Hand-over note after our visit to a builder of solar module lines.

They want a floor-mounted six-axis handling robot with a vacuum gripper. It takes bare laminates (1,950 × 990 mm, 20 kg) from upright racks and lays them flat on a conveyor. Today two people carry them, and edges get broken. The same arm will go into their other lines with heavier tools, so they would take 1,500 a year.

What they need:
- 165 kg at the tool flange, tool included.
- Wrist centre 2,400 mm from the turning axis, at any height from 300 to 1,600 mm above the robot's foot.
- A full turn of the base, as the rack may stand on any side. A half turn with full payload at full stretch takes 3.5 s at most. If the control fails at full speed, something mechanical must stop the turn.
- With the arm held out in front, the column's rear stays within 650 mm of the turning axis. A conveyor frame stands there.
- The tool returns to within 0.5 mm.
- The laminate must not fall if air or power fails.
- At most 1,300 kg without the gripper, for their hoist. It stands on a plinth of 1,000 × 700 mm, with M20 anchors.
- Any motor can be changed without taking the joints apart.

Given interfaces: tool flange to ISO 9409-1-125-6-M10; three-phase 200 V from a separate control cabinet, with an average draw of 2.5 kW; compressed air at 6 bar. The hall is dusty and gets washed down lightly, so IP54.

Cost: at most EUR 22,000 to make, with motors and gripper but without the cabinet. Processes and suppliers are open.

## Design

**Reach, and what it does to the shoulder**

The payload weighs 165 × 9.81 = 1,619 N. I put the shoulder 312 mm ahead of the turning axis and 670 mm up. The lower arm is 1,075 mm long. The forearm lies 225 mm above the elbow axis and runs 1,280 mm to the wrist centre, a straight distance of 1,300 mm. With 76° of forward lean the reach is 312 + 1,075 sin 76° + 1,300 = 2,655 mm. That surplus buys height: at 2,400 mm the wrist centre covers about 160 to 1,800 mm above the robot's foot.

The flange is 215 mm further out. At full stretch the payload loads the shoulder with 1,619 N × 2.56 m = 4.1 kN m. I estimate 5.1 kN m for the links, so 9.2 kN m in all.

**Taking half of it off the motor**

A drive for 9.2 kN m would need a larger reducer and motor, and more current to hold the arm out. A counterweight inside the 650 mm limit has a lever of at most 0.96 m. To relieve 5 kN m it weighs 530 kg, which breaks the mass limit.

So a spring balancer swings behind the shoulder. Its rod is pinned to the arm 130 mm behind the axis. Leaning the arm either way pulls the rod and squeezes three nested springs. At full lean they pull with 39 kN on a lever of 0.13 m, which takes off about 5 kN m. The drive keeps 4.2 kN m there, and an estimated 4.6 kN m at 35° of lean.

**Six axes, two motor sizes**

The cost aim rules out six different motors. Axes 1 to 3 share a 4.5 kW type with 30 N m at stall, and the wrist axes a 2.5 kW type with 12 N m. Bought cycloidal reducers carry the joints on their own main bearings.

- Axis 1: ratio 45 × 109/27 = 182. At 110°/s, loaded and stretched, the axis holds about 5.4 kJ. At 4.5 kW it needs some 1.2 s to gain that, and a half turn takes about 2.6 s.
- Axis 2: 30 × 215 = 6.45 kN m before losses. The reducer allows 5.4, and 4.6 is needed.
- Axis 3: payload 1,619 N × 1.515 m = 2.5 kN m, and with the links an estimated 3.9. The reducer allows 4.4.
- Axes 4 and 5: 1,619 N × 0.215 m = 350 N m from a payload at the flange. The reducers allow 980, and the motors give 12 × 120 = 1,440 before losses.
- Axis 6: the reducer allows 490 N m, or full payload 0.30 m off the axis.

**Wrist motors above the elbow**

Three motors of 11 kg at the wrist would add 0.4 kN m to axis 3 and use up most of its margin. They sit above the elbow axis instead, and three concentric shafts run through the forearm: tubes of 40 and 28 mm, and a 14 mm bar. Mitre gears turn two of the drives sideways. Axis 6 crosses the wrist at motor speed, so it uses 25-tooth pinions and an idler, which keep the teeth at 7.8 m/s.

The gears lie ahead of the reducers, which divide their play. The 0.24 mm in the base's spur mesh becomes 0.24/136 × 2,870/45 = 0.11 mm at the flange.

**A full turn that still has a stop**

A fixed stop with a 48 mm dog and a 50 mm block at 262 mm radius would cost about 21° of the circle. Here the dog pushes a swinging lever, so the base turns 182° each way before the lever meets a soft steel tube. The tube folds under an estimated 130 kN, and 42 mm of folding takes 5.4 kJ. It is then replaced.

**Iron below, aluminium above**

At 1,500 a year, patterns and drilling jigs pay, and sand casting gives hollow links without welding. Base, table, lower arm, balancer housing and wrist are ductile iron; turret and support cheek are plain cast iron. Elbow housing, gear case and forearm are A356, because their weight loads both the elbow and the shoulder. The wrist stays iron, which keeps its gears' distances as they warm up. Their shapes need draft, core openings and faces a three-axis mill can reach. That is why the elbow is split into housing, gear case and gear cover.

The lower arm's foot is a fork. The reducer holds its right disc, and a roller bearing on a pin in the support cheek holds the left one. The balancer pulls between them. The beam's front and rear walls, about 12 mm thick, 100 mm wide and 200 mm apart, see (13.5 + 5.1) kN m / (1,200 mm² × 200 mm) = 78 MPa when the drive's peak and the balancer act together.

Spur gears are hobbed from 16MnCr5 and case-hardened. The mitre gears are drawn with straight milled teeth; the spiral ones they need, at up to 8.1 m/s, aren't in the model yet. Cable covers and brackets are laser-cut sheet.

**Holding glass**

Six 125 mm cups on a frame of slotted aluminium profile hold the laminate. At 0.6 bar of vacuum, over 115 mm inside the lips, they pull 6 × 620 = 3.7 kN. With a friction of 0.3 an upright laminate is held by 1.1 kN against its weight of 196 N. The suction valve stays open without power, a non-return valve keeps the vacuum without air, and each cup has a flow check.

**Cables through the middle**

A loop outside the base would need about 0.9 m of slack each way and would sweep the plinth. Both bundles rise through the hollow first reducer in a lined steel pipe. There they hang loose over 450 mm, so 180° of turn twists them 400° per metre. They then run up a covered channel in the lower arm and loop past the elbow. Air hose and tool cable follow the forearm to a swivel with slip rings.

**Building and mending it**

Base, reducer, table and turret go up first, then the lower arm, the balancer (closed on a press), the cheek and the elbow. The drive shafts go into their open hubs, and the forearm slides over them. The harness comes late, through the base's rear mouth. Its panel can be drawn 120 mm off with all leads connected.

Each motor leaves through its own pilot bore with its pinion, coupling or input gear. Motor 4's pinion slides out through the teeth of axis 5's wheel, which is first jogged into line. The arm must be propped before motor 2 or 3 comes out, and the tool before a wrist motor does, since the motors' brakes hold them.

**Check against the brief**

- Payload 165 kg: holding it is met with its centre at the flange, at 4.6 of 5.4 kN m on axis 2 and 3.9 of 4.4 on axis 3. The torques of speeding up and braking, and the castings' fatigue under them, aren't shown and must be worked out before release.
- Reach and height: met, about 160 to 1,800 mm high at 2,400 mm.
- Half turn: about 2.6 s by calculation; to be tested.
- Full turn: met, ±180°.
- Mechanical stop if the control fails: missed. The crash stop is worked out only, and for a motor that the stop circuit has cut off. A failed control may leave the motor driving. At its peak current that is up to 30 N m × 80/32 × 182 = 13.7 kN m, which over the 15° of folding adds 3.6 kJ to the 5.4 kJ. Before release the tube, the lever and the dog must be sized for both, 9.0 kJ in all, and tested. This may cost room on the base.
- Crash stops on axes 2 and 3: missed, though the brief names only the turn. Their buffers catch a jog or a released brake, not a full-speed crash. Before release both axes must get stops sized and tested for one at full payload. These may cost some lean and reach, but must leave 71° of the 76°, which the lower arm needs to bring the wrist centre 2,400 mm out at 300 mm height. The model doesn't have these stops yet, nor the resized tube, lever and dog in the base: it still has the buffers and the crash stop worked out for 5.4 kJ alone.
- Rear: met, about 555 of 650 mm.
- Return within 0.5 mm: to be tested, as reducer play and bending add to the gears' share.
- Laminate held without air or power: provided for; leakage over time to be tested.
- Mass: met, 1,170 of 1,300 kg without gripper.
- Plinth: met, about 820 × 610 mm with sockets but without plugs, on 1,000 × 700 mm. At 20 kN m of tipping the farthest anchors pull about 9 kN each.
- Motor change: met, with the arm or the tool propped.
- Flange and supply: met, with six M10 on a 125 mm circle, 200 V motors and an ejector for 6 bar. Average draw: to be tested.
- IP54: lip seals, O-rings and a panel gasket are in place; to be tested.
- Cost: not costed; prices for all parts and the assembly must be summed against the EUR 22,000 before release. Two motor sizes, catalogue reducers and sand castings serve it.

Trade-offs I accept:
- Axes 2 and 3 hold rated torque only up to about 40°/s; 110°/s is for short moves.
- Reducers 4 and 5 are as large as the wrist allows. For full life their mean torque should stay near 600 N m, so a full payload centred more than about 150 mm beyond the flange shortens it. This stays open: the builder has yet to say where the heavier tools' centres lie, and if further out, the wrist must grow to take larger reducers.
- Shaft 6 runs at 2,970 rpm and may whirl from about 4,000, which its motor can reach, so the controller must cap its speed.
- Spur teeth run at up to 16 m/s and distort in hardening, so a gear shop must hone them.
- The wrist axes are coupled, and the controller has to compensate.

design.py (build123d, millimetres) builds the pieces and their assembly, and ends with product, the parts list, where each made piece names the folder of its shop programs. Its other words: bodies: what moves as one, the first standing still; joins: how the copies of a body hold; joints: a tree, each at 0 in the pose drawn; stops: copies that meet at the end of a range; loops: pins that close a linkage; couples: gears, screws, belts and cables; followers: pushed along until they touch; springs: their two ends; order: each copy with the way it comes from, and how far; show: about six seconds of the product at work; stands: false if it is held, hung or bolted down; mounted: what a wall, door or bench holds; pushed: stays until it is moved on; yearly: how many are made in a year; spec: the ratings, loads, sizes and flows of such a product; drives: what moves each axis; tools: tool points with their payload; harnesses: wires and cables with their ends, holds and runs, cut to length. Part 1 of 5:

FILE: design.py
"""Six-axis handling robot for 165 kg, with a vacuum gripper that holds a solar laminate."""

import math
from collections import defaultdict, namedtuple
from contextlib import contextmanager
from functools import cache

from build123d import *


# Each link has its own frame on its axis: X forward, Y to the robot's left, Z up.
X, Y, Z = Vector(1, 0, 0), Vector(0, 1, 0), Vector(0, 0, 1)
ORIGIN = Vector(0, 0, 0)

Drilling = namedtuple("Drilling", "at way d depth tap thread pitch ream", defaults=(0, 0, 0, False))
Bolts = namedtuple("Bolts", "m length grip way seats head", defaults=("cap",))  # seats: under the heads
Seat = namedtuple("Seat", "at up d island", defaults=(0,))  # a machined round face, and the bore above it
Pad = namedtuple("Pad", "at up u v")  # a machined oblong face
Turned = namedtuple("Turned", "start outside inside", defaults=((),))  # steps as (diameter, up to z)
Gear = namedtuple("Gear", "module teeth start end")
Key = namedtuple("Key", "width height length sunk")
Motor = namedtuple("Motor", "flange ears circle screw pilot shaft reach body stack brake tail cap length rotor key socket")
Reducer = namedtuple("Reducer", "flange thick spigot sunk case output high")
Bearing = namedtuple("Bearing", "bore outside width")


def spaced(count, first=0.0):
    return [first + 360 * k / count for k in range(count)]


def polar(r, angle):
    return r * math.cos(math.radians(angle)), r * math.sin(math.radians(angle))


def view(axis):
    """The plane in which outlines square to this axis are drawn: (x, y), (x, z) or (y, z)."""
    return Plane.YZ if abs(axis.X) > 0.9 else Plane.XZ if abs(axis.Y) > 0.9 else Plane.XY


def ring(centre, axis, d, angles):
    return [Vector(centre) + view(axis).from_local_coords(polar(d / 2, a)) for a in angles]


# ---------------------------------------------------------------- axes and pose
SHOULDER_OUT, SHOULDER_UP = 312, 670
LOWER_ARM, ELBOW_UP, FOREARM, FLANGE_OUT = 1075, 225, 1280, 215
POSE = {"J1": -95, "J2": -50, "J3": -43, "J4": -10, "J5": -21, "J6": 10}
# Axis 3 is counted against the lower arm: with axis 2 it covers 361 degrees against the ground.
# Just past these ends axis 1 meets its crash stop, and axes 2 and 3 meet buffers, which catch a jog or a released brake.
RANGE = {"J1": (-180, 180), "J2": (-60, 76), "J3": (-70, 155), "J4": (-360, 360), "J5": (-125, 125), "J6": (-360, 360)}
OVERRUN, BUFFER = 2, (56, 26, 32)


def shoulder(y):
    return Vector(SHOULDER_OUT, y, SHOULDER_UP)


def trunnion(y):
    return Vector(-TRUNNION_BACK, y, SHOULDER_UP)


def arm_head(y):
    return Vector(0, y, LOWER_ARM)


def shaft_line(x):
    return Vector(x, 0, ELBOW_UP)


def crank(y):
    return Vector(-CRANK, y, 0)


def cross_line(y):
    return Vector(-APEX, y, 0)


# ---------------------------------------------------------------- shop sizes and standard parts
DRAFT, STOCK, CHAMFER, PAD_CORNER = 1.5, 3, 0.5, 11
PLAY, SPIGOT_PLAY, END_PLAY = 0.04, 0.14, 0.3  # a slip fit, a milled spigot's, and a floating shaft's room at each end
TIGHT, SLIDING, DRIVEN = 0.01, 0.01, 0.06  # a ball bearing's pressed ring (k5, M6), its sliding ring or a gear (g6, H6), and a plain bearing
PITCH = {3: 0.5, 4: 0.7, 5: 0.8, 6: 1, 8: 1.25, 10: 1.5, 12: 1.75, 16: 2, 20: 2.5, 30: 2}
TAP_DRILL = {3: 2.5, 4: 3.3, 5: 4.2, 6: 5, 8: 6.8, 10: 8.5, 12: 10.2, 16: 14, 20: 17.5, 30: 28}
CLEARANCE = {3: 3.4, 4: 4.5, 5: 5.5, 6: 6.6, 8: 9, 10: 11, 12: 13.5, 16: 17.5, 20: 22}
CAP_HEAD = {3: (5.5, 2.5), 4: (7, 3), 5: (8.5, 4), 6: (10, 5), 8: (13, 6), 10: (16, 8), 12: (18, 10), 16: (24, 14), 20: (30, 17)}
DOWEL, DOWEL_LENGTH = 10, 20
WASHERS = {8: (8.4, 16, 1.6), 10: (10.5, 20, 2), 16: (17, 30, 3)}  # ISO 7089: bore, outside, thickness
KEY_10, KEY_8, KEY_6, KEY_5, KEY_FLAT = Key(10, 8, 50, 5), Key(8, 7, 28, 4), Key(6, 6, 18, 3.5), Key(5, 5, 22, 3), Key(6, 4, 32, 2.5)  # DIN 6885
BEARINGS = {
    "6004": Bearing(20, 42, 12), "6805": Bearing(25, 37, 7), "6008": Bearing(40, 68, 15), "6808": Bearing(40, 52, 7),
    "6010": Bearing(50, 80, 16), "NU1012": Bearing(60, 95, 18), "6812": Bearing(60, 78, 10), "6014": Bearing(70, 110, 20),
}
BallJoint = namedtuple("BallJoint", "bore ball inner outside outer")  # ISO 12240; inner and outer: the rings' widths
TRUNNION_JOINT, EYE = BallJoint(40, 53, 28, 62, 22), BallJoint(30, 40.7, 22, 73, 19)
# A ring that turns under its load is pressed, which takes 7 to 9 um of the bearing's play; a ring that stands slides in, behind a circlip.
# C3 leaves 4 um or more. Both rings of the bearings between two shafts turn and are pressed: C4 leaves 6 um or more.
PLAY_CLASS = dict.fromkeys(BEARINGS, "C3") | {"6805": "C4", "6808": "C4"}
HOUSING_BORE = {code: sizes.outside + (SLIDING if code in ("6004", "6008") else -TIGHT) for code, sizes in BEARINGS.items()}
Circlip = namedtuple("Circlip", "bore thick groove slot wide")  # DIN 472; groove and slot: its groove's diameter and width
CLIP_42, CLIP_68 = Circlip(42, 1.75, 44.5, 1.85, 4.1), Circlip(68, 2.5, 71, 2.65, 6.1)
# Off each tooth as cut. The quench takes up to 0.12 of a spur mesh's 0.24 by growth and 0.04 by ovality, so 0.08 is left at the tightest spot.
# A gear shop then hones the spur flanks to ISO 1328 grade 6 and laps the mitres in pairs; that has no step of its own
BACKLASH, BEVEL_BACKLASH = 0.12, 0.08
GAUGE_PIN, GAUGE_DEEP = 6, 8  # at an axis's zero, a mastering gauge's pins enter a reamed hole in each of its two links

# ---------------------------------------------------------------- motors and reducers, to catalogue sizes
MAIN = Motor(176, 20, 200, 12, 114.3, 35, 79, 170, 215, 150, 258, 144, 298, 92, KEY_10, 40)
SMALL = Motor(130, 13, 145, 8, 110, 24, 46, 126, 150, 112, 180, 104, 215, 66, KEY_8, 23)
PILOT_HIGH, SHAFT_SHOULDER, SEAL_DEEP, SOCKET_OUT = 7.5, 9, 17, 20
CORD, GROOVE_WIDE, GROOVE_DEEP = 2.5, 3.4, 2
REDUCER_1 = Reducer(460, 24, 390, 35, 46, 360, 60)
REDUCER_2 = Reducer(350, 22, 290, 60, 36, 270, 44)
REDUCER_3 = Reducer(325, 22, 270, 55, 36, 250, 44)
REDUCER_4 = Reducer(190, 26, 150, 40, 34, 134, 42)
REDUCER_5 = Reducer(180, 14, 146, 36, 14, 126, 12)
REDUCER_6 = Reducer(160, 16, 126, 25, 25, 108, 34)
REGISTER = 4  # each output enters its link so far

# ---------------------------------------------------------------- base
BASE_TOP, BASE_DECK, BASE_ROOF, BASE_LEDGE, BASE_HALF, BASE_WALL = 160, 150, 125, 115, 250, 12
FOOT_HALF, FOOT_THICK = 305, 28
# A cast floor closes the base; its one mouth has a sill and a milled rim for the panel's gasket
BOX_BACK, BOX_HALF, BOX_TOP, BOX_RIM, SILL, BASE_FLOOR = 480, 196, 149, 22, 18, 8
BOX_MOUTH = (-166, 166, SILL, 124, 6)
# The M20 anchors belong to the floor
ANCHORS = [Vector(a * p, b * q, FOOT_THICK - 2) for p, q in ((278, 222), (222, 278)) for a in (1, -1) for b in (1, -1)]
# A dog under the table pushes a lever against one of two soft steel tubes, so that axis 1 has its whole turn
# At 110 degrees a second, at full stretch and load (2900 kg m2), the axis carries 5.4 kJ. A tube folds under 130 kN and takes that in 42 mm,
# or 15 degrees of the axis, and is then renewed. The lever then bears 530 MPa, its pin 190 and the dog 220.
STOP_DOG, STOP_DOG_D, STOP_DOG_END = Vector(262, 0, 191), 48, 157
LEVER_PIVOT, LEVER, LEVER_TAIL, LEVER_BORE = Vector(-445, 0, 154), (50, 25, 208), 28, 32
LEVER_PIN = Turned(-29, ((30 + DRIVEN, 0), (LEVER_BORE - 2 * PLAY, LEVER[1] + END_PLAY), (40, 30)))
_dog = Vector(polar(STOP_DOG.X, 180 - OVERRUN)) - X * LEVER_PIVOT.X
LEVER_SWING = math.degrees(math.atan2(_dog.Y, _dog.X) + math.asin((STOP_DOG_D + LEVER[0]) / 2 / _dog.length))
CRUSH_TUBE, CRUSH_WALL, CRUSH_AT, ABUTMENT = (50, 30, 75), 4, 140, (70, 38)  # CRUSH_AT: along the lever
CRUSH_BOLT = Bolts(6, 40, CRUSH_TUBE[1], -Y, [Vector(0, CRUSH_TUBE[1] / 2, 12)])
CASE_BOLTS_1 = Bolts(12, 45, REDUCER_1.thick, -Z, ring(Z * (BASE_TOP + REDUCER_1.thick), Z, 426, spaced(24, 7.5)))
# The harness comes with its clamp on a bracket, whose two screws face the mouth
SHELF_PLACE, SHELF_THICK, SHELF_BENDS = Pos(-235, -148, 16), 4, [(40, 1)]
SHELF_POST = SHELF_PLACE.position.X + SHELF_BENDS[0][0] + 2 * SHELF_THICK
SHELF_BOLTS = Bolts(6, 20, SHELF_THICK, X, [Vector(SHELF_POST - SHELF_THICK, y, 40) for y in (-137, -115)])
SHELF_CLAMP = Pos(18, 98, SHELF_THICK)
# The panel squeezes its gasket by a fifth
GASKET = 2
PANEL = Plane((-BOX_BACK - 0.8 * GASKET, 0, 0), -Y, -X)
PANEL_SIZE, PANEL_THICK, PANEL_ROW = (-189, 189, 1, 145, 4), 4, 71
PANEL_SCREWS = [(u, v) for u in (-178, -60, 60, 178) for v in (9, 135)]
BOARD_AT, BATTERY_AT, BATTERY_HOLE, BATTERY_PITCH = (22, PANEL_ROW), (112, PANEL_ROW), 76, 86
AIR_AT, EARTH_AT, LOCK_WASHER, RING_LUG = (-46, 34), (-22, 34), 0.7, 1.1
# Heavy-duty bulkhead housings of sizes 24 B, 10 B and 3 A, with their cut-outs and screw patterns
Socket = namedtuple("Socket", "at flange hole pitch screw contacts")
SOCKETS = {"Power socket": Socket((-86, 101), (140, 43), (112, 35), (130, 32), 4, (6, 4)),
           "Signal socket": Socket((-110, 51), (93, 43), (65, 35), (83, 32), 4, (7, 6)),
           "Brake socket": Socket((-38, 63), (40, 28), (21, 21), (30, 0), 3, (4, 3))}
SOCKET_DEEP, CELL_D, CELL_GAP = 20, (34.2, 61.5), 35.5  # IEC R20
BATTERY_BOLTS = Bolts(4, 16, 8, -Z, [Vector(x, 0, 12) for x in (-32, 32)])
TRUNK_PAIRS = [("+5V", "0V"), ("BATMON", "0V"), *((f"D{axis}P", f"D{axis}N") for axis in range(1, 7)), ("SCREEN", "SCREEN")]
TRUNK_NETS = [pair[row] for row in (0, 1) for pair in TRUNK_PAIRS]
BOARD_SIZE, BOARD_PITCH, BOARD_THICK, STANDOFF = (70, 100), (60, 90), 1.6, 10

# ---------------------------------------------------------------- table and turret
TABLE_SKIRT, TABLE_UNDER, TABLE_RIM, TABLE_TOP, TABLE_D, TABLE_PILOT = 188, 216, 221, 243, 580, 430
OUTPUT_BOLTS_1 = Bolts(12, 45, 27, -Z, ring(Z * (TABLE_TOP + REGISTER), Z, 320, spaced(16, 11.25)))
TURRET_R, TURRET_TOP, GEAR_ROOM = 258, 342, 312
TURRET_BOLTS = Bolts(16, 110, 90, -Z, ring(Z * 333, Z, 472, (-25, -42, -59, -121, -138, -155, 155, 122, 101, 79, 58)))
TURRET_DOWEL = Vector(0, -236, TABLE_TOP)
CENTRE_GEAR, PINION_1 = Gear(2.5, 109, 10, 32), Gear(2.5, 27, 66, 90)
INPUT_TOP_1 = 252
CENTRE_BLANK = Turned(0, ((170, 10), (277.5, 32)), ((124, 20), (220, 32)))
CENTRE_BOLTS = Bolts(8, 35, 20, -Z, ring(Z * 20, Z, 148, spaced(6, 30)))
PINION_1_BLANK = Turned(SHAFT_SHOULDER, ((56, 66), (72.5, 90)), ((35, 80), (46, 90)))
MOTOR_1 = Vector(0, -CENTRE_GEAR.module * (CENTRE_GEAR.teeth + PINION_1.teeth) / 2, 351)
PIPE_SEAT, PIPE_D, PIPE_SEAL = 338, 110, -198
# The pipe rises to a gland, which holds both bundles and keeps water out. Under it hangs a plastic liner, whose flared mouth
# stands out below the steel
PIPE_TOP, PIPE_BORE, GLAND_D, GLAND_SEAT, LINER_BORE, LINER_FLARE = 250, 100, 104, 214, 90, (3, 12)
PIPE = Turned(-214, ((PIPE_D - SPIGOT_PLAY, 0), (142, 8), (PIPE_D, PIPE_TOP)), ((PIPE_BORE, GLAND_SEAT), (GLAND_D, PIPE_TOP)))
LINER = Turned(PIPE.start - 8, ((PIPE_BORE - 0.6, GLAND_SEAT), (GLAND_D - 0.3, GLAND_SEAT + 6)))
PIPE_BOLTS = Bolts(6, 20, 8, -Z, ring(Z * 8, Z, 128, spaced(4, 45)))
TOWER_R, TOWER_RIGHT, TOWER_LEFT, SEAT_2, MOTOR_2 = 228, -70, 108, 95, -77
TOWER = [(SHOULDER_OUT, SHOULDER_UP, TOWER_R), (130, 345, 45), (292, 350, 48)]
TOWER_ROOM = [(SHOULDER_OUT, SHOULDER_UP, 211), (144, 398, 42), (304, 400, 42)]
# A wall parts the grease room of reducer 2 from the tower's dry hollow; a neck joins it to the motor's seat and both ports
GREASE_FLOOR, GREASE_WALL, GREASE_PORT = 25, 14, 116
GREASE_NECK = [(SHOULDER_OUT + x, SHOULDER_UP + z, r) for x, z, r in ((2, 0, 56), (0, GREASE_PORT, 18), (-2, 0, 56), (0, -GREASE_PORT, 18))]
TOWER_PLUGS = [Vector(x, TOWER_RIGHT + 2, z) for x, z in ((SHOULDER_OUT - 148, SHOULDER_UP), (SHOULDER_OUT + 148, SHOULDER_UP), (230, 440))]
CASE_BOLTS_2 = Bolts(12, 45, REDUCER_2.thick, -Y, ring(shoulder(SEAT_2 + REDUCER_2.thick), Y, 322, spaced(24, 7.5)))
DECK = [(-192, 329, 6), (234, 329, 6), (234, 377, 6), (-192, 377, 6)]
APRON = [(180, 314, 6), (396, 314, 6), (396, 360, 6), (180, 360, 6)]
TOE = [(300, 344, 4), (394, 344, 4), (394, 372, 4), (300, 372, 4)]
DECK_LEFT, DECK_SEAT, APRON_LEFT = 352, 368, 283
TRUNNION_BACK, BALANCER_Y, TRUNNION_HALF = 300, 205, 147
HORN = [(-TRUNNION_BACK, SHOULDER_UP, 78), (-205, 345, 25), (-112, 345, 25), (-127, 480, 40)]
HORN_RIGHT, HORN_SEAT, HORN_LEFT = -12, 22, 54
STOP_R, STOP_Y, STOP_LUG = 206, 122, (40, 140)
DOG_ANGLE, DOG_R = -28, 280
DOG_BOLTS = Bolts(10, 25, 10, -Z, ring(Z * (TABLE_TOP + 10), Z, 2 * DOG_R, (DOG_ANGLE + 8, DOG_ANGLE + 16, DOG_ANGLE + 24)))
LUG_FACE, STOP_PLATE = STOP_DOG.Z, 6
STOP_PLATE_BOLTS = Bolts(8, 16, STOP_PLATE, Z, ring(Z * (LUG_FACE - STOP_PLATE), Z, 536, (-26, 11)), "button")

# ---------------------------------------------------------------- support cheek, pins and cable guard
CHEEK_IN, CHEEK_OUT, CHEEK_SEAT, CHEEK_FOOT = 356, 385, 388, 286
CHEEK = [(SHOULDER_OUT, SHOULDER_UP, 90), (-160, 680, 80), (-TRUNNION_BACK, SHOULDER_UP, 62), (-275, 598, 35),
         (-250, 450, -60), (-176, 349, 14), (212, 349, 14), (306, 440, -80)]
CHEEK_SCOOP = [(135, 575, 14), (262, 575, 12), (228, 640, 20), (232, 708, 14), (150, 708, 40)]
CHEEK_PADS, CHEEK_TAPS, CHEEK_BOSSES = (0, -216), (672, 720), ((98, 490), (98, 392))
CHEEK_PLUG = Vector(92, CHEEK_OUT - 2, 665)
CHEEK_FOOT_THICK = 26
CHEEK_BOLTS = Bolts(16, 45, 21, Z, [Vector(x, 316, DECK_SEAT - 21) for x in range(-140, 181, 80)])  # from below, where a straight driver reaches
CHEEK_DOWELS = [Vector(x, 316, DECK_SEAT) for x in (-100, 140)]
CHEEK_BLANKS = Bolts(10, 16, 0, -Y, [Vector(105, CHEEK_OUT, 620), Vector(118, CHEEK_OUT, 583)])
SCOOP_BOLT = Bolts(16, 25, 0, -Y, [Vector(200, CHEEK_IN + 11, 672)])
GAUGE_2 = Vector(-89, 0, -127)
# Reducer 2 locates the arm; the rollers of the outer bearing slide endwise on their plain inner ring
SUPPORT_SEAL, SUPPORT_AT, ROLLER_TRACK = Bearing(70, 95, 10), 294, 69.5
SUPPORT_PIN = Turned(SUPPORT_AT - CHEEK_SEAT, ((60 + 3 * TIGHT, -76), (70 - PLAY, 0), (132, 12)))
TRUNNION_PIN = Turned(-60, ((TRUNNION_JOINT.bore - PLAY, END_PLAY - 33), (50 - PLAY, 0), (96, 12)))
SUPPORT_BOLTS = Bolts(8, 20, 5, -Z, ring(Z * 5, Z, 104, spaced(6, 30)))
TRUNNION_BOLTS = Bolts(8, 20, 5, -Z, ring(Z * 5, Z, 74, spaced(4, 45)))
SHEET, GUARD_FRONT, GUARD_BEND = 2, 402, 10
GUARD_SIDE = [(152, 324), (152, 410), (55, 495)]  # backward from the bend, and up
GUARD_FACE = [(135, 324), (135, 452), (98, 495)]  # to the right of the bend, and up
GUARD_TIE_HOLES = [(-50, 482, 10), (-26, 452, 10), (38, 484, 6), (38, 456, 6)]
GUARD_BOLTS = Bolts(8, 16, SHEET, -Y, [Vector(x, APRON_LEFT + SHEET, 337) for x in (254, 290)])

# ---------------------------------------------------------------- lower arm
ARM_PARTING, FOOT_FACE, FORK_LEFT, FORK_FACE, FOOT_R = 178, 135, 283, 322, 169
HEAD_FACE, HEAD_LEFT, HEAD_R, HEAD_FLOOR, ARM_WALL = 165, 275, 178, 200, 12
# height, rear and front at the parting, rear and front on the left side, right side, left side
BEAM = [(0, -160, 162, -150, 152, 139, 319), (130, -142, 180, -118, 128, 139, 316), (260, -106, 184, -98, 116, 139, 258),
        (390, -102, 170, -98, 112, 139, 252), (520, -102, 156, -98, 110, 139, 252), (650, -102, 143, -98, 110, 139, 252),
        (780, -104, 136, -100, 112, 142, 252), (910, -122, 146, -114, 126, 154, 256), (1040, -160, 168, -150, 152, 164, 268)]
FORK_SLOT = [(215, -215, 20), (215, -45, 10), (160, -14, 30), (60, 135, 30), (-60, 150, 30), (-215, 205, 10), (-215, -215, 20)]
CHANNEL_HALF, CHANNEL_FLOOR, COVER_SEAT = 52, 198, 250
CHANNEL = [(CHANNEL_FLOOR, 100), (280, 100), (280, 140), (244, 255), (244, 322), (292, 322), (292, 965), (COVER_SEAT + 2, 965),
           (COVER_SEAT + 2, 858), (CHANNEL_FLOOR, 720)]  # (y, z)
CHANNEL_BACK = [(184, 60, 0), (330, 60, 0), (330, 930, 0), (228, 930, 0), (228, 838, 0), (184, 726, 0)]  # the walls behind channel and fork
FORK_BACK = [(-200, 40, 0), (140, 40, 0), (72, 141, 0), (72, 195, 0), (-200, 195, 0)]
CRANK = 130  # the balancer's pin behind axis 2
WINDOWS = [(-80, -4), (40, 116), (200, 237), (-106, -86)]
FOOT_ANGLES = {236: [c + 9.5 * k for c in (-42, 78) for k in range(-3, 4)], 200: [c + k for c in (-42, 78) for k in (-14, 14)]}
OUTPUT_BOLTS_2 = Bolts(12, 55, 37, -Y, [p for d, angles in FOOT_ANGLES.items() for p in ring(Y * 176, Y, d, angles)])
# Where the balancer's lock nut swings, the fork's floor is sunk and three screws lie below it
NUT_FLOOR, NUT_SWEEP = 171, (-200, -84, -125, 125)
SUNK_BOLTS_2 = Bolts(12, 40, 20, -Y, ring(Y * (NUT_FLOOR - 12), Y, 236, (209, 218.5, 228)))
POCKETS = (25, 145, 265)
HEAD_ANGLES = {220: [c + 14 * k for c in POCKETS for k in range(-2, 3)], 168: [c + 10 * k for c in POCKETS for k in (-1, 1)]}
OUTPUT_BOLTS_3 = Bolts(12, 50, 29, -Y, [p for d, angles in HEAD_ANGLES.items() for p in ring(arm_head(198), Y, d, angles)])
CORE_HOLES, PLUG_D = [Vector(15, 141, z) for z in (350, 630)], 50
STOP_R_3, STOP_Y_3, STOP_FACES = 218, 126, (-70.5, -102)  # the buffers of axis 3 ride on a lug on the arm's right side
ARM_TAPS = [*((x, y, z) for x in (63, 82) for y, z in ((265, 241), (258, 265))), *((x, 252, z) for x in (-90, 90) for z in (466, 763)),
            *((x, 255, z) for x in (-62, 62) for z in (815, 840))]  # for the user's hose clips
ARM_COVER = [(-80, 302, 4), (80, 302, 4), (80, 780, 4), (48, 780, 4), (48, 680, 4), (-48, 680, 4), (-48, 780, 4), (-80, 780, 4)]
COVER_BOLTS = Bolts(6, 12, SHEET, -Y, [Vector(x, COVER_SEAT + SHEET, z) for x in (-64, 64) for z in (325, 470, 615, 760)])
STRAP_AT, STRAP_WIDE, STRAP_HALF = 885, 44, 82
STRAP_BOLTS = Bolts(6, 12, SHEET, -Y, [Vector(x, COVER_SEAT + SHEET, STRAP_AT) for x in (-70, 70)])
CLAMP, CLAMP_PITCH, CLAMP_BORES = (30, 96, 46), 46, {"Large twin clamp": (32, 18), "Twin clamp": (23, 16), "Small twin clamp": (18, 14)}

# ---------------------------------------------------------------- balancer, about its trunnions: inside
CAN_BACK, CAN_LEDGE, CAN_SEAT, CAN_NOSE, CAN_BORE, BUSH_SEAT = -42, 250, 298, 365, 232, 50
CAN = [(146, CAN_BACK - STOCK), (147, 46), (138, 58), (137, 195), (99, 298), (86, 316), (44, 324), (38, CAN_NOSE + STOCK)]
CAN_ROOM = [(110, CAN_BACK - STOCK), (110, 40), (123, 62), (123, 192), (105.5, 238), (105.5, CAN_LEDGE), (81, CAN_LEDGE), (81, CAN_SEAT),
            (22, CAN_SEAT), (22, CAN_NOSE + STOCK)]
LID_FLOOR, LID_BACK, LID_BOSS = -145, -155, -170
LID_BOLTS = Bolts(12, 35, 16, X, ring(X * (CAN_BACK - 16), X, 266, spaced(8, 22.5)))
JACK_BOLT = Bolts(16, 20, 0, X, [X * LID_BOSS])  # a long screw in its place pushes the rod out until the crank pin is free
PISTON_HUB = 26  # the rod's end, ahead of the outer spring's seat
PISTON = Turned(-18, ((210, 0), (158, 4), (110, 8), (74, 30)), ((33, 6), (22, PISTON_HUB), (40.1, 30)))
ROD_D, ROD_LENGTH, EYE_NECK = 40, 510, 68
EYE_ROOM = EYE.inner + 2 * END_PLAY  # between the crank pin's shoulder and a faced boss of the arm's fork
WIPER, BUSH_GROOVE, LOCK_NUT = Bearing(ROD_D, 50, 5), -26, (46, 15, 30)
# A guide on the bush's tail keeps the slender inner spring straight, and its collar centres the middle one. With 1 to 1.5 of play
# at their pilots, the springs keep clear across gaps of 4 and 5; the middle one is wound the other way.
GUIDE_COLLAR = 12
SPRING_GUIDE = Turned(0, ((110, GUIDE_COLLAR), (74, 250)), ((BUSH_SEAT + 0.3, 20), (45, 250)))
GUIDE_LEAD = (5, 20)
ROD_BUSH = Turned(-82, ((BUSH_SEAT + 0.09, 0), (62, 9)), ((ROD_D + 4 * PLAY, 4), (WIPER.outside, 9)))
NOSE_NIPPLE, BREATHER = Vector(CAN_NOSE + BUSH_GROOVE, 0, 42.7), Vector(130, 0, -137.5)
CRANK_BORE = 40
CRANK_PIN = Turned(-180, ((EYE.bore - PLAY / 2, BALANCER_Y + EYE_ROOM / 2 - FORK_FACE), (CRANK_BORE - PLAY, 0), (62, 6)))
CRANK_BOLTS = Bolts(5, 16, 6, -Z, ring(Z * 6, Z, 51, spaced(3)))
# Together the springs pull with 21 kN when the arm is upright, and with 39 kN when it leans 76 degrees. Their shear stress then goes
# from about 400 to 730 MPa, which preset and shot-peened 51CrV4 bar endures; their coils keep 38 mm of gaps (EN 13906).
Spring = namedtuple("Spring", "wire outer coils free step seat hand")
SPRINGS = {"Outer spring": Spring(24, 208, 7.25, 510, 0, CAN_LEDGE, "right"), "Middle spring": Spring(20, 152, 11.25, 535, 4, CAN_SEAT, "left"),
           "Inner spring": Spring(13, 102, 15.5, 530, 8, CAN_SEAT - GUIDE_COLLAR, "right")}
_eye = polar(CRANK, 180 - POSE["J2"])
EYE_OUT = math.hypot(SHOULDER_OUT + TRUNNION_BACK + _eye[0], _eye[1])
CAN_TILT = -math.degrees(math.asin(_eye[1] / EYE_OUT))
PISTON_AT = EYE_OUT - EYE_NECK - ROD_LENGTH - PISTON_HUB

# ---------------------------------------------------------------- elbow
ELBOW_PARTING, ELBOW_RIGHT, ELBOW_LEFT, SEAT_3, MOTOR_3 = 100, -58, 106, 125, 40
# Housing, gear case and gear cover are bolted together, so that a three-axis machine reaches each seat
SPLIT, CASE_FRONT, LID_FRONT, EAR_FRONT, EAR_SIDE, MOTOR_FACE, COVER_FLOOR = 200, 310, 222, 295, 176, 118, 146
CASE_BOLTS_3 = Bolts(12, 45, REDUCER_3.thick, -Y, ring(Y * (SEAT_3 + REDUCER_3.thick), Y, 298, spaced(24, 7.5)))
SPLIT_BOLTS = Bolts(16, 120, 90, -X, [Vector(SPLIT + 90, y, z) for y in (-30, 76) for z in (-108, -25, 52)])
SPLIT_DOWELS = [Vector(SPLIT, -30, -145), Vector(SPLIT, 82, 14)]
WHEEL_4, WHEEL_5, PINION_4, PINION_5 = Gear(2, 100, 172, 190), Gear(2, 100, 150, 168), Gear(2, 50, 53, 73), Gear(2, 50, 31, 51)
MOTOR_5, MOTOR_4 = ring(shaft_line(MOTOR_FACE), X, WHEEL_4.module * (WHEEL_4.teeth + PINION_4.teeth), (153.5, 206.5))
MOTOR_6 = shaft_line(MOTOR_FACE)
WHEEL_4_BLANK = Turned(172, ((204, 190), (78, 250), (70 + TIGHT, 303)), ((HOUSING_BORE["6808"], 221), (48, 246), (35, 250), (40, 303)))
WHEEL_5_BLANK = Turned(130, ((50 + TIGHT, 146), (56, 150), (204, 168), (50, 206), (44, 214), (40 + TIGHT, 244)), ((40, 202), (23, 206), (28, 244)))
PINION_4_BLANK = Turned(SHAFT_SHOULDER, ((58, 53), (104, 73)), ((24, 47), (46, 73)))
PINION_5_BLANK = Turned(SHAFT_SHOULDER, ((58, 31), (104, 51)), ((24, 47), (46, 51)))
END_WASHER = (42, 9, 4)
GEAR_COVER = [(0, ELBOW_UP, 128), (-80, 336, 28), (-180, 336, 28), (-180, 114, 28), (-80, 114, 28)]
GEAR_COVER_ROOM = [(0, ELBOW_UP, 108), (MOTOR_5.Y, MOTOR_5.Z, 58), (MOTOR_4.Y, MOTOR_4.Z, 58)]
GEAR_COVER_BOLTS = Bolts(8, 100, SPLIT - MOTOR_FACE, X, ring(MOTOR_6, X, 234, (0, 45, 90, -90)))
LOBE_BOLTS = Bolts(8, 40, LID_FRONT - SPLIT, -X, [Vector(LID_FRONT, -188, z) for z in (106, 344)])
COVER_DOWELS = [Vector(SPLIT, -88, 353), Vector(SPLIT, 84, 142)]
WHEEL_SEAT, WHEEL_BORE = 250, HOUSING_BORE["6014"]
SPIGOT_END = WHEEL_SEAT + 2 * BEARINGS["6014"].width + 0.1  # the forearm's spigot shuts the two outer rings in
ROOT_SEAL, INPUT_SEAL = Bearing(70, 90, 10), Bearing(58, 80, 8)  # DIN 3760
BRACKET = [(138, 163, 4), (254, 163, 6), (254, 300, 6), (138, 300, 4)]
BRACKET_THICK, BRACKET_TIE_HOLES = 6, [(242, z, 7) for z in (180, 280)]
BRACKET_BOLTS = Bolts(6, 20, BRACKET_THICK, -X, [Vector(EAR_FRONT + BRACKET_THICK, y, z) for y in (146, 163) for z in (176, 284)])
# The dark plate for the user's equipment lies on a drafted pad on top of the gear case
TOP_PAD, TOP_PLATE, TOP_PLATE_THICK = 370, (8, 146, -62, 170), 4
TOP_PLATE_PLACE = Pos(SPLIT - STOCK, 0, TOP_PAD) * Rot(0, DRAFT, 0)
TOP_PLATE_BOLTS = Bolts(8, 16, TOP_PLATE_THICK, -Z, [Vector(x, y, TOP_PLATE_THICK) for x in (24, 68) for y in (-34, 34)], "button")
VALVE_AT, IO_BOX_AT = Vector(CASE_FRONT, 12, -30), Vector(LID_FRONT, -171, 172)
VALVE_BOLTS = Bolts(5, 16, 6, -X, [VALVE_AT + Vector(6, 0, z) for z in (-42, 42)])
IO_BOX_BOLTS = Bolts(5, 16, 6, -X, [IO_BOX_AT + Vector(6, y, 62) for y in (-18, 18)])

# ---------------------------------------------------------------- forearm and shafts
BELL, BELL_R, ROOT_FACE, ROOT_R, CAST_SPIGOT = 990, 97, 330, 137, SPIGOT_END - STOCK
BULKHEAD = 932  # it closes the grease room of reducer 4
TUBE = [(104, ROOT_FACE + 9), (88, 370), (76, 430), (68, 560), (64, 700), (65, 828)]
FLARE = [(68, 832), (76, 885), (87, 926)]
TUBE_ROOM = [(42, CAST_SPIGOT), (42, 332), (72, 350), (64, 430), (56, 560), (52, 700), (53, 820), (63, 885), (64, 908), (37, 918),
             (37, BULKHEAD + 2), (72, BULKHEAD + 2), (72, BELL + STOCK)]
TUBE_PADS = (585, 760)
ROOT_BOLTS = Bolts(10, 45, ROOT_FACE + WASHERS[10][2] - CASE_FRONT, -X, ring(shaft_line(ROOT_FACE + WASHERS[10][2]), X, 244, spaced(20, 9)))
CASE_BOLTS_4 = Bolts(8, 45, REDUCER_4.thick, -X, ring(shaft_line(BELL + REDUCER_4.thick), X, 172, spaced(12, 15)))
Shaft = namedtuple("Shaft", "d wall start end")
SHAFT_4, SHAFT_5 = Shaft(40, 4, 250 + END_PLAY, 966 - END_PLAY), Shaft(28, 5, 206 + END_PLAY, 1080 - END_PLAY)
SHAFT_6 = Shaft(14, 0, MOTOR_FACE + SMALL.reach + END_PLAY, 1116 - END_PLAY)  # between the motor's shaft and a lip in its mitre gear
SHAFT_LEAD = (0.45, 4)  # the lead-in cones at the shafts' ends: deep and long
# Shaft 6 is hardened and ground, and runs in two sealed, greased needle bearings in reamed seats of shaft 5. They leave a span of 650:
# it whirls at 4000 rpm if that is taken as pinned, and near 7000 with its ends held; it runs at 2970.
NEEDLE, NEEDLE_DEEP = Bearing(SHAFT_6.d, 20, 16), 120
NEEDLE_SEAT, HUB_BORE_6 = NEEDLE.outside - 0.02, SHAFT_6.d + 0.02  # N6 and F7
COUPLING = Turned(SHAFT_SHOULDER, ((38, 82),), ((SMALL.shaft, 50), (HUB_BORE_6, 82)))
SET_SCREWS = [Plane((*polar(SMALL.shaft / 2 + 6, angle), 28), z_dir=(*polar(1, angle), 0)) for angle in (120, 240)]
KEY_IN = 6  # from a shaft's end to its key

# ---------------------------------------------------------------- wrist, about the wrist centre: inside
SIDE_GEAR = Gear(2, 69, 13, 29)
APEX = SIDE_GEAR.module * SIDE_GEAR.teeth
# The keyed hubs keep 4.3 of soft wall over their keyways, and bear on the bearings' inner rings through a spacer
GEAR_HUB, HUB_GAP = 35, 2
HUB_SPACER = (25, 20.3)
SIDE_BLANK = Turned(HUB_GAP, ((GEAR_HUB, 13), (142, 29)), ((20, 24), (46, 29)))
# Axis 6 crosses the wrist at motor speed, so on two small pinions and an idler: 7.8 m/s at the teeth
SIDE_PINION, SIDE_IDLER = Gear(2, 25, 12, 24), Gear(2, 44, 102, 116)
SIDE_PINION_BLANK = Turned(HUB_GAP, ((GEAR_HUB, 12), (54, 24)), ((20, 24),))
SIDE_IDLER_BLANK = Turned(97, ((56, SIDE_IDLER.start), (92, 116)), ((BEARINGS["6004"].outside - TIGHT, 114), (37, 116)))
IDLER_PIN, IDLER_WASHER = Turned(72, ((16.03, 96), (25, 102), (20 - SLIDING, 113.5))), (8.4, 24, 2)
WRIST_BACK, WRIST_SEAT, FORK_HALF, PLATE_IN, SIDE, CARTRIDGE_SEAT = -226, -210, 58, 84, 96, 88
ADAPTER = Turned(-252, ((190, WRIST_BACK), (92 - 2 * PLAY, -190)), ((REDUCER_4.output, -248), (60, -226), (HOUSING_BORE["6008"], -190)))
ADAPTER_CLIP = WRIST_BACK + 2 * BEARINGS["6008"].width
OUTPUT_BOLTS_4 = Bolts(10, 30, 11, -Z, ring(Z * -237, Z, 114, spaced(10)))
WRIST_BOLTS = Bolts(10, 35, WRIST_SEAT - WRIST_BACK, -X, ring(X * WRIST_SEAT, X, 164, [c + a for c in (90, 270) for a in (-27, -9, 9, 27)]))
LEFT_COVER, RIGHT_COVER = [(0, 0, 81), (-APEX, 0, 81)], [(0, 0, 100), (-APEX, 0, 82)]
LEFT_DEEP, RIGHT_DEEP, COVER_WALL = 35, 55, 6
LEFT_BOLTS = Bolts(6, 40, 30, -Y, [*ring(Y * (SIDE + 30), Y, 136, range(-90, 91, 60)), *ring(cross_line(SIDE + 30), Y, 136, range(90, 271, 60)),
                                   *(Vector(-APEX / 2, SIDE + 30, z) for z in (68, -68))])
RIGHT_BOLTS = Bolts(6, 25, 14, Y, [*ring(-Y * (SIDE + 14), Y, 216, range(-72, 73, 48)), *ring(cross_line(-SIDE - 14), Y, 180, (104, 148, 212, 256)),
                                   *(Vector(-APEX / 2, -SIDE - 14, z) for z in (100, -100))])
COVER_BOSS, COVER_SEAM = 9, -43
CASE_BOLTS_5 = Bolts(8, 30, REDUCER_5.thick, Y, ring(-Y * (SIDE + REDUCER_5.thick), Y, 163, spaced(12, 15)))
HUB_HALF, HUB_R, SEAT_6 = 54, 54, 156
OUTPUT_BOLTS_5 = Bolts(10, 75, 58, Y, ring(-Y * (SIDE + REDUCER_5.high), Y, 100, range(48, 313, 24)))
CASE_BOLTS_6 = Bolts(8, 30, REDUCER_6.thick, -X, ring(X * (SEAT_6 + REDUCER_6.thick), X, 143, spaced(12, 15)))
SHIM = 0.5  # picked from 0.3 to 0.8 when each mitre pair is set to 0.16 of backlash
# On axis 5 a cartridge's ground nose carries the head's bearing and the lip seal outside it; an O-ring closes its seat
CARTRIDGE_D, CARTRIDGE_RING, CLIP_IN = 62, 74, 6  # CLIP_IN: from its mouth to the first bearing
HEAD_SEAL, HEAD_BEARING = Bearing(60, 80, 7), 37
CARTRIDGE = Turned(36, ((HEAD_SEAL.bore + TIGHT, 56), (CARTRIDGE_D - PLAY / 2, CARTRIDGE_SEAT + SHIM), (84, 96)), ((HOUSING_BORE["6004"], 90), (37, 96)))
CARTRIDGE_BOLTS = Bolts(5, 16, 8, -Z, ring(Z * 96, Z, 73, spaced(4, 45)))
BIG_CARTRIDGE = Turned(56, ((92 - 2 * PLAY, SIDE + SHIM), (116, 104), (60, 116)), ((HOUSING_BORE["6004"], 110), (37, 116)))
BIG_CARTRIDGE_BOLTS = Bolts(5, 16, 8, -Z, ring(Z * 104, Z, 104, spaced(4, 45)))
SPACER, INNER_SPACER = Turned(0, ((41.8, 24),), ((36, 24),)), Turned(0, ((25, 24),), ((20.1, 24),))
Bevel = namedtuple("Bevel", "teeth face front back shank inside")
BEVEL_MODULE, BEVEL_TIP, BEVEL_ROOT = 4, 3.5, 2.8
BEVEL_5_IN = Bevel(21, 12, 38, 48, ((48, 58), (40 + TIGHT, 106)), ((HOUSING_BORE["6805"], 52), (33, 54), (27, 59), (23, 62), (28, 106)))
BEVEL_5_OUT = Bevel(21, 12, 38, 48, ((32, 54), (25, 62), (20 + TIGHT, 110), (20 - SLIDING, 133)), ())
BEVEL_6_IN = Bevel(13, 10, 23, 32, ((28, 38), (25 + TIGHT, 58)), ((11.2, 26), (HUB_BORE_6, 58)))
BEVEL_6_OUT = Bevel(13, 10, 23, 32, ((25, 42), (20 + TIGHT, 90), (20 - SLIDING, 113)), ())
# ISO 9409-1-125-6-M10: 160 h8 outside, a pilot bore of 80 H7 x 8, and a dowel hole of 10 H7
TOOL_FLANGE = Turned(186, ((160 - PLAY, FLANGE_OUT),), ((REDUCER_6.output, 190), (30, 207), (80, FLANGE_OUT)))
OUTPUT_BOLTS_6 = Bolts(10, 25, 6.5, -Z, ring(Z * 196.5, Z, 60, spaced(9, 20)))

# ---------------------------------------------------------------- gripper and laminate
PLATE_BACK, PLATE_FRONT, PLATE_SIZE, PLATE_CORNER = 210, 230, (240, 356), 6
TOOL_BOLTS = Bolts(10, 30, 15, -Z, ring(Z * PLATE_FRONT, Z, 125, spaced(6, 30)))
TOOL_DOWEL = Vector(62.5, 0, FLANGE_OUT)
PROFILE, RAIL_LENGTH, RAIL_OUT, CROSS_OUT, CUP_PITCH, CUP_D = 40, 1100, 158, 140, 480, 125
RAIL_BOLTS = Bolts(8, 30, 23, Z, [Vector(x, y, PLATE_BACK + 1.5) for x in (-90, 90) for y in (-RAIL_OUT, RAIL_OUT)])
STEM_D, STEM_LENGTH, STEM_PORT, STEM_AT, FITTING_LENGTH = 28, 48, 31, PLATE_FRONT + PROFILE, 16
STEM, STEM_FLAT, PORT_AT = Turned(0, ((STEM_D, STEM_LENGTH),)), Vector(11.5, 0, STEM_PORT), STEM_AT + STEM_PORT
HOSE_D, DRESS_D, BAND_EYE, BAND_WIDE, BAND_TURN, POST_EYE = 12, 17.5, 114, 24, -30, 80  # hose and tool cable share one sleeve
# A swivel round the tool flange, with an air passage and slip rings, lets axis 6 turn without winding up the hose
# It reaches back over reducer 6. Its 48 mm hold two bearings of 7, five rings of 3, and an air groove of 6 between two seals of 5.
SWIVEL_BACK, SWIVEL_AT, SWIVEL_BORE, SWIVEL_D, AIR_INLET = 160, 188, 184, 210, 87
SWIVEL_SEAT = Vector(146, -81, 0)  # on a boss of the head, for the arm that keeps the stator from turning
SWIVEL_BOLT = Bolts(6, 12, 5, Y, [SWIVEL_SEAT - Y * 5])
SWIVEL_PORT = Plane((-122, 0, SWIVEL_AT - 8), z_dir=(-1, 0, -1))
SWIVEL_SOCKET = Plane((-114, 22, SWIVEL_AT), z_dir=SWIVEL_PORT.z_dir)
LAMINATE_AT, LAMINATE, CELL, CELL_PITCH, CELLS = 340, (1950, 990, 5), 156, 159, (12, 6)
STRINGS = [Pos(0, (row - (CELLS[1] - 1) / 2) * CELL_PITCH) for row in range(CELLS[1])]


# ================================================================ ways of building
def on(at, way=Z, x=None):
    """A place at a point, with its z along a direction."""
    return Plane(Vector(at), view(way).x_dir if x is None else x, way).location


def point(frame, *at):
    return (frame * Pos(Vector(*at))).position


def heading(frame, way):
    return point(frame, way) - frame.position


def outline(corners):
    """A polygon of (u, v, corner radius)."""
    with BuildSketch() as sketch:
        with BuildLine():
            Polyline([c[:2] for c in corners], close=True)
        make_face()
        for u, v, r in corners:
            if r:
                fillet(sketch.vertices().sort_by_distance((u, v, 0))[0], r)
    return sketch.face()


def oblong(u0, u1, v0, v1, r):
    return outline([(u0, v0, r), (u1, v0, r), (u1, v1, r), (u0, v1, r)])


def disc(r, u=0, v=0):
    return Face(Wire.make_circle(r, Plane((u, v, 0))))


def belt(circles, inset=0):
    """The outline of a belt laid anticlockwise round circles (u, v, r); a negative r bends it inward."""
    circles = [(Vector(u, v), r - inset) for u, v, r in circles]
    spans = []
    for (a, ra), (b, rb) in zip(circles, circles[1:] + circles[:1]):
        normal = (b - a).normalized().rotate(Axis.Z, -math.degrees(math.acos((ra - rb) / (b - a).length)))
        spans.append((a + normal * ra, b + normal * rb))
    with BuildSketch() as sketch:
        with BuildLine():
            for (a, b), (c, _) in zip(spans, spans[1:] + spans[:1]):
                Line(a, b)
                TangentArc(b, c, tangent=b - a)
        make_face()
    return sketch.face()


def sector(inner, outer, first, last, r, u=0, v=0):
    """A piece of a ring between two angles, with round corners."""
    def spot(size, angle):
        return Vector(u, v) + Vector(polar(size, angle))

    far, near = (math.degrees(math.asin(r / size)) for size in (outer - r, inner + r))
    long, short = (math.sqrt(size ** 2 - r ** 2) for size in (outer - r, inner + r))
    with BuildSketch() as sketch:
        with BuildLine():
            edge = Line(spot(short, first), spot(long, first))
            for end in (spot(outer, first + far), spot(outer, last - far), spot(long, last)):
                edge = TangentArc(edge @ 1, end, tangent=edge % 1)
            edge = Line(edge @ 1, spot(short, last))
            for end in (spot(inner, last - near), spot(inner, first + near), spot(short, first)):
                edge = TangentArc(edge @ 1, end, tangent=edge % 1)
        make_face()
    return sketch.face()


def block(shape, axis, start, end, edge=0, draft=DRAFT):
    """An outline drawn out along an axis, narrowing by the draft, with its far edge rounded."""
    with BuildPart() as made:
        prism = extrude(shape, abs(end - start), dir=Z).solid()
        if draft:
            add(prism.draft(prism.faces().sort_by(Axis.Z)[1:-1], Plane.XY, draft), mode=Mode.REPLACE)
        if edge:
            fillet(made.faces().sort_by(Axis.Z)[-1].edges(), edge)
    forward = view(axis).z_dir.dot(axis) * (end - start) > 0
    return Pos(axis * start) * view(axis).location * (made.solid() if forward else made.solid().mirror(Plane.XY))


def both(shape, axis, parting, low, high, edge=0, draft=DRAFT):
    """Two drafted blocks, back to back on a casting's parting."""
    return block(shape, axis, parting, low, edge, draft).fuse(block(shape, axis, parting, high, edge, draft))


def spun(profile, place=Location(), solid=False):
    """A closed profile of (r, z) revolved about z; if solid, an outer line that is closed along the axis."""
    if solid:
        profile = [(0, profile[0][1]), *profile, (0, profile[-1][1])]
    with BuildPart() as made:
        with BuildSketch(Plane.XZ):
            with BuildLine():
                Polyline(profile, close=True)
            make_face()
        revolve(axis=Axis.Z)
    return place * made.solid()


def rod(d, start, end, place=Location(), bore=0):
    return spun([(bore / 2, start), (d / 2, start), (d / 2, end), (bore / 2, end)], place)


def stepped(start, steps):
    """The (r, z) line of a row of steps."""
    ends = [start] + [z for _, z in steps]
    return [(d / 2, z) for (d, end), begin in zip(steps, ends) for z in (begin, end)]


def chamfered(profile):
    """A closed anticlockwise profile with a lead-in on each square outer corner."""
    corners, out = [Vector(p) for p in profile], []
    for a, b, c in zip(corners[-1:] + corners, corners, corners[1:] + corners[:1]):
        size = min(CHAMFER, (b - a).length / 3, (c - b).length / 3)
        before, after = (b - a).normalized(), (c - b).normalized()
        out += [b - before * size, b + after * size] if b.X > 0 and size > 0.05 and before.cross(after).Z > 0.99 and abs(before.X * before.Y) < 0.01 else [b]
    return [(p.X, p.Y) for p in out]


def lathe_profile(sizes):
    inside = sizes.inside or ((0, sizes.outside[-1][1]),)
    return chamfered(stepped(sizes.start, sizes.outside) + stepped(sizes.start, inside)[::-1])


def drilled(points, way, d, depth):
    return [Drilling(Vector(p), way, d, depth) for p in points]


def tapped(points, way, m, thread, depth=None):
    return [Drilling(Vector(p), way, TAP_DRILL[m], depth or math.ceil(thread + 2 * PITCH[m]), m, thread, PITCH[m]) for p in points]


def reamed(points, way, d=DOWEL, depth=DOWEL_LENGTH / 2 + 2):
    return [Drilling(Vector(p), way, d, depth, ream=True) for p in points]


def gauge_hole(at, way, depth=GAUGE_DEEP):
    return reamed([at], way, GAUGE_PIN, depth)


def passing(bolts, above=0):
    """The clearance holes for a set of screws, begun so far above their seats."""
    return drilled([p - bolts.way * above for p in bolts.seats], bolts.way, CLEARANCE[bolts.m], above + bolts.grip + STOCK + REGISTER)


def holding(bolts, through=0):
    """The tapped holes for a set of screws: blind, or through a wall of that thickness."""
    thread = math.ceil((through or bolts.length - bolts.grip) + 2 * PITCH[bolts.m])
    return tapped([p + bolts.way * bolts.grip for p in bolts.seats], bolts.way, bolts.m, thread)


def moved(bolts, place):
    return bolts._replace(way=heading(place, bolts.way), seats=[point(place, p) for p in bolts.seats])


def under_washers(bolts):
    """The same set, with its seats where the washers lie."""
    thick = WASHERS[bolts.m][2]
    return bolts._replace(length=bolts.length - thick, grip=bolts.grip - thick, seats=[p + bolts.way * thick for p in bolts.seats])


def spot_faces(bolts, d=None):
    return [Seat(p, -bolts.way, d or CAP_HEAD[bolts.m][0] + 2) for p in bolts.seats]


def drill(holes):
    """Takes drilled, reamed and tapped holes out of the part that is being built."""
    tools = []
    for hole in holes:
        r, mouth = hole.d / 2, (hole.tap or hole.d) / 2
        line = [(mouth, -0.5), (mouth, hole.thread), (r, hole.thread)] if hole.tap else [(r, -0.5)]
        tools.append(spun([(0, -0.5), *line, (r, hole.depth), (0, hole.depth + 0.6 * r)], Plane(hole.at, z_dir=hole.way).location))
    add(tools, mode=Mode.SUBTRACT)


def machine(cuts, reach=400):
    """Takes all that stands above each seat and pad out of the part that is being built."""
    tools = defaultdict(list)
    for cut in cuts:
        if isinstance(cut, Pad):
            shape = block(oblong(-cut.u / 2, cut.u / 2, -cut.v / 2, cut.v / 2, PAD_CORNER), Z, 0, reach, draft=0)
        else:
            shape = rod(cut.d, 0, reach, bore=cut.island)
        tools[cut[2:]].append(on(cut.at, cut.up) * shape)
    for alike in tools.values():
        add(alike, mode=Mode.SUBTRACT)


def lead_in(mouths):
    """Chamfers the mouths of bores, each given as a seat."""
    add([spun([(m.d / 2 - 1, -2), (m.d / 2 + 1.5, 0.5)], on(m.at, m.up), solid=True) for m in mouths], mode=Mode.SUBTRACT)


def finished(pattern, cores, cuts, mouths, holes):
    """A casting with its seats and holes."""
    with BuildPart() as made:
        add(pattern)
        for core in cores:
            add(core, mode=Mode.SUBTRACT)
        machine(cuts)
        if mouths:
            lead_in(mouths)
        drill(holes)
    return made.part


def motor_bolts(motor, place):
    length = {12: 35, 8: 30}[motor.screw]
    return moved(Bolts(motor.screw, length, motor.ears, Z, ring(-Z * motor.ears, Z, motor.circle, spaced(4, 45))), place)


def main_motor_taps(place):
    """They end short of the grease room behind the motor's seat."""
    return [hole._replace(thread=18, depth=21) for hole in holding(motor_bolts(MAIN, place))]


def clamp_bolt(place):
    return moved(Bolts(6, 50, 40, -Z, [Z * 40]), place)


def grease_holes(ports):
    return [hole for at, out, wall in ports for hole in tapped([at], -out, 8, 12, max(wall, 15))]


def buffer_place(face, up, along, pull):
    """The foot of a buffer whose face lies at a point; it leans with the draft of its cast boss."""
    return on(face - up * BUFFER[2], up + pull * math.tan(math.radians(DRAFT)), along)


def round_stop(centre, r, angle, side, pull):
    """The foot of a buffer whose face lies at an angle about a crosswise axis, and looks anticlockwise (1) or clockwise (-1)."""
    out = Plane.XZ.from_local_coords(polar(1, angle))
    return buffer_place(centre + out * r, out.cross(Y) * side, out, pull)

def boss_outline(axis, level, corners):
    """The outline at the root of a buffer's boss; each corner is (the buffer's place, along it, above its foot)."""
    points = [(point(place, u, 0, w), heading(place, Y)) for place, u, w in corners]
    flat = [view(axis).to_local_coords(p + slope * (level - p.dot(axis)) / slope.dot(axis)) for p, slope in points]
    return outline([(p.X, p.Y, 6) for p in flat])


def buffer_holes(places):
    return [hole for place in places for hole in holding(moved(BUFFER_BOLT, place))]


def flowing(rows, count):
    """Rows at even steps, on curves through the given ones that never overshoot them."""
    rates = [[(q - p) / (b[0] - a[0]) for p, q in zip(a, b)] for a, b in zip(rows, rows[1:])]
    slopes = [rates[0], *([2 * p * q / (p + q) if p * q > 0 else 0 for p, q in zip(a, b)] for a, b in zip(rates, rates[1:])), rates[-1]]
    for i in range(count):
        s = rows[0][0] + (rows[-1][0] - rows[0][0]) * i / (count - 1)
        k = max(j for j in range(len(rows) - 1) if rows[j][0] <= s)
        h = rows[k + 1][0] - rows[k][0]
        t = (s - rows[k][0]) / h
        yield [(1 + 2 * t) * (1 - t) ** 2 * a + t * (1 - t) ** 2 * h * p + t * t * (3 - 2 * t) * b + t * t * (t - 1) * h * q
               for a, b, p, q in zip(rows[k], rows[k + 1], slopes[k], slopes[k + 1])]


# ================================================================ castings
BUFFER_BOLT = Bolts(8, 20, 6, -Z, [Z * 6])
LEVER_ENDS = [(Pos(LEVER_PIVOT.X, 0, BOX_TOP) * Rot(0, 0, side * LEVER_SWING), side) for side in (1, -1)]
CRUSH_PLACES = [end * on((CRUSH_AT, side * (LEVER[0] / 2 + END_PLAY + CRUSH_TUBE[2]), CRUSH_TUBE[1] / 2), -Y * side, X * side) for end, side in LEVER_ENDS]
BASE_CUTS = [Pad(X * -90, -Z, 830, 640), Seat(Z * BASE_TOP, Z, 480), Seat(Z * (BASE_ROOF - 2), Z, REDUCER_1.spigot), *(Seat(p, Z, 44) for p in ANCHORS),
             Seat(LEVER_PIVOT, Z, 70), Pad(Vector(-BOX_BACK, 0, PANEL_ROW), -X, 420, 180)]
BASE_MOUTHS = [Seat(Z * BASE_TOP, Z, REDUCER_1.spigot)]
PANEL_BOLTS = moved(Bolts(6, 16, PANEL_THICK + LOCK_WASHER + 0.8 * GASKET, -Z, [Vector(u, v, PANEL_THICK + LOCK_WASHER) for u, v in PANEL_SCREWS]), PANEL.location)
GAUGE_1 = Vector(197, -197, 0)
BASE_HOLES = (drilled([p + Z * 2 for p in ANCHORS], -Z, 24, 34) + holding(CASE_BOLTS_1) + holding(PANEL_BOLTS) + holding(SHELF_BOLTS)
              + reamed([LEVER_PIVOT], -Z, 30, 32) + [hole for place in CRUSH_PLACES for hole in holding(moved(CRUSH_BOLT, place))]
              + gauge_hole(GAUGE_1 + Z * BASE_DECK, -Z))


@cache
def base_pattern():
    room, box, ledge = BASE_HALF - BASE_WALL - 2, BOX_HALF - BASE_WALL, BASE_HALF + 3
    half = [(room, room, 50), (-room, room, 46), (-room, box, 4), (BOX_RIM - BOX_BACK, box, 16)]
    with BuildPart() as made:
        add(block(oblong(-FOOT_HALF, FOOT_HALF, -FOOT_HALF, FOOT_HALF, 60), Z, -STOCK, FOOT_THICK, 3))
        add(block(oblong(-BASE_HALF, BASE_HALF, -BASE_HALF, BASE_HALF, 60), Z, -STOCK, BASE_DECK, 5, draft=4))
        add(block(oblong(-ledge, ledge, -ledge, ledge, 66), Z, -STOCK, BASE_LEDGE, 2))
        add(block(disc(232), Z, BASE_DECK - 5, BASE_TOP + STOCK))
        add(block(oblong(-BOX_BACK - 2 * STOCK, -200, -BOX_HALF, BOX_HALF, 6), Z, -STOCK, BOX_TOP, 3))
        add(block(disc(28, LEVER_PIVOT.X), Z, BOX_TOP - 1, LEVER_PIVOT.Z + 2, draft=5))
        for place in CRUSH_PLACES:
            root = place * on(-Y * CRUSH_TUBE[1] / 2, Y, X)
            add(root * block(oblong(-ABUTMENT[0] / 2, ABUTMENT[0] / 2, 0, ABUTMENT[1], 6), Z, -1, CRUSH_TUBE[1] + 2, 2))
        add(both(outline(half + [(x, -y, r) for x, y, r in half[::-1]]), Z, SILL + 8, BASE_FLOOR, BASE_ROOF, 6, draft=4), mode=Mode.SUBTRACT)
        add(block(oblong(*BOX_MOUTH), X, -BOX_BACK - 10, 2 * BOX_RIM - BOX_BACK, draft=0), mode=Mode.SUBTRACT)
        add(block(oblong(SHELF_POST, SHELF_POST + 30, -150, -102, 4), Z, 0, 54, 3, draft=0))
        add(block(disc(REDUCER_1.spigot / 2 - 2), Z, BASE_ROOF - 1, BASE_TOP + 5), mode=Mode.SUBTRACT)
    return made.part


def make_base():
    return finished(base_pattern(), [], BASE_CUTS, BASE_MOUTHS, BASE_HOLES)


TABLE_CUTS = [Seat(Z * TABLE_UNDER, -Z, 410), Seat(Z * (TABLE_UNDER + REGISTER), -Z, REDUCER_1.output),
              Seat(Z * (TABLE_TOP + REGISTER), Z, 450), Seat(Z * TABLE_TOP, Z, 640, TABLE_PILOT - 2 * SPIGOT_PLAY), Seat(STOP_DOG, -Z, 340, STOP_DOG_D)]
TABLE_MOUTHS = [Seat(Z * TABLE_UNDER, -Z, REDUCER_1.output)]
TABLE_HOLES = (passing(OUTPUT_BOLTS_1, STOCK) + holding(TURRET_BOLTS) + holding(DOG_BOLTS) + reamed([TURRET_DOWEL], -Z)
               + holding(STOP_PLATE_BOLTS) + gauge_hole(GAUGE_1 + Z * TABLE_TOP, -Z, 25))


@cache
def table_pattern():
    top, low = TABLE_TOP + STOCK, TABLE_UNDER - STOCK
    with BuildPart() as made:
        add(spun([(132, low + 4), (176, low + 4), (178, low), (196, low), (200, low + 1), (214, low + 1), (220, 204), (233, 202), (235, TABLE_SKIRT),
                  (254, TABLE_SKIRT), (257, 191), (259, TABLE_RIM), (TABLE_D / 2, TABLE_RIM), (TABLE_D / 2 - 1, top), (219, top),
                  (217, top + REGISTER), (132, top + REGISTER), (130, TABLE_RIM + 11), (115, TABLE_RIM + 10), (114, TABLE_RIM), (130, TABLE_RIM)]))
        add(block(sector(245, 288, DOG_ANGLE - 4, DOG_ANGLE + 44, 8), Z, TABLE_RIM, TABLE_SKIRT - 3, 3))
        add(block(disc(STOP_DOG_D / 2 + 3.5, STOP_DOG.X), Z, TABLE_RIM, STOP_DOG_END, 4))
    return made.part


def make_table():
    return finished(table_pattern(), [], TABLE_CUTS, TABLE_MOUTHS, TABLE_HOLES)


BUFFERS_2 = [round_stop(shoulder(STOP_Y), STOP_R, STOP_LUG[0] - RANGE["J2"][1] - OVERRUN, 1, Y),
             round_stop(shoulder(STOP_Y), STOP_R, STOP_LUG[1] - RANGE["J2"][0] + OVERRUN, -1, Y)]
TURRET_CLAMP = on((205, 222, DECK_SEAT))
# A clamp on a rib behind the tower keeps both bundles off the balancer's nose
TOWER_RIB = Vector(83.5, 0, 495)
TOWER_CLAMP = on(TOWER_RIB, -X.rotate(Axis.Z, -DRAFT), Z) * Pos(0, 95)
RIGHT_TRUNNION = on(trunnion(HORN_SEAT), -Y)
TURRET_PORTS = [(Vector(120, -120, 336), Z, 30), (Vector(-120, -120, 336), Z, 30),
                *((shoulder(TOWER_RIGHT) + Z * side * GREASE_PORT, -Y, 26) for side in (-1, 1))]
TURRET_CUTS = [
    Seat(Z * TABLE_TOP, -Z, 560), Seat(Z * (TABLE_TOP + 8), -Z, TABLE_PILOT),
    Pad(MOTOR_1, Z, 186, 182), Seat(MOTOR_1 - Z * 12, Z, MAIN.pilot), Seat(Z * PIPE_SEAT, Z, 144), Seat(Z * (GEAR_ROOM - 2), Z, PIPE_D),
    Pad(Vector(20, 326, DECK_SEAT), Z, 460, 84), Pad(TURRET_CLAMP.position, Z, 40, 106), *spot_faces(TURRET_BOLTS),
    *(Seat(at, out, 24) for at, out, _ in TURRET_PORTS[:2]),
    Pad(Vector(20, DECK_LEFT, 353), Y, 450, 60), Pad(Vector(322, APRON_LEFT, 337), Y, 180, 60),
    Seat(shoulder(SEAT_2), Y, REDUCER_2.flange + 4), Seat(shoulder(SEAT_2 - REDUCER_2.sunk - 2), Y, REDUCER_2.spigot),
    Seat(trunnion(HORN_LEFT), Y, 130), Seat(trunnion(HORN_SEAT - 5), Y, 50),
    Seat(shoulder(MOTOR_2), -Y, 270), Seat(shoulder(MOTOR_2 + 12), -Y, MAIN.pilot), Seat(trunnion(HORN_SEAT), -Y, 100),
    *(Seat(p, -Y, 60) for p in TOWER_PLUGS), *(Seat(p + Y * 14, -Y, PLUG_D) for p in TOWER_PLUGS), *spot_faces(CHEEK_BOLTS),
]
TURRET_MOUTHS = [Seat(Z * TABLE_TOP, -Z, TABLE_PILOT), Seat(MOTOR_1, Z, MAIN.pilot), Seat(shoulder(SEAT_2), Y, REDUCER_2.spigot),
                 Seat(shoulder(MOTOR_2), -Y, MAIN.pilot), Seat(trunnion(HORN_SEAT), -Y, 50)]
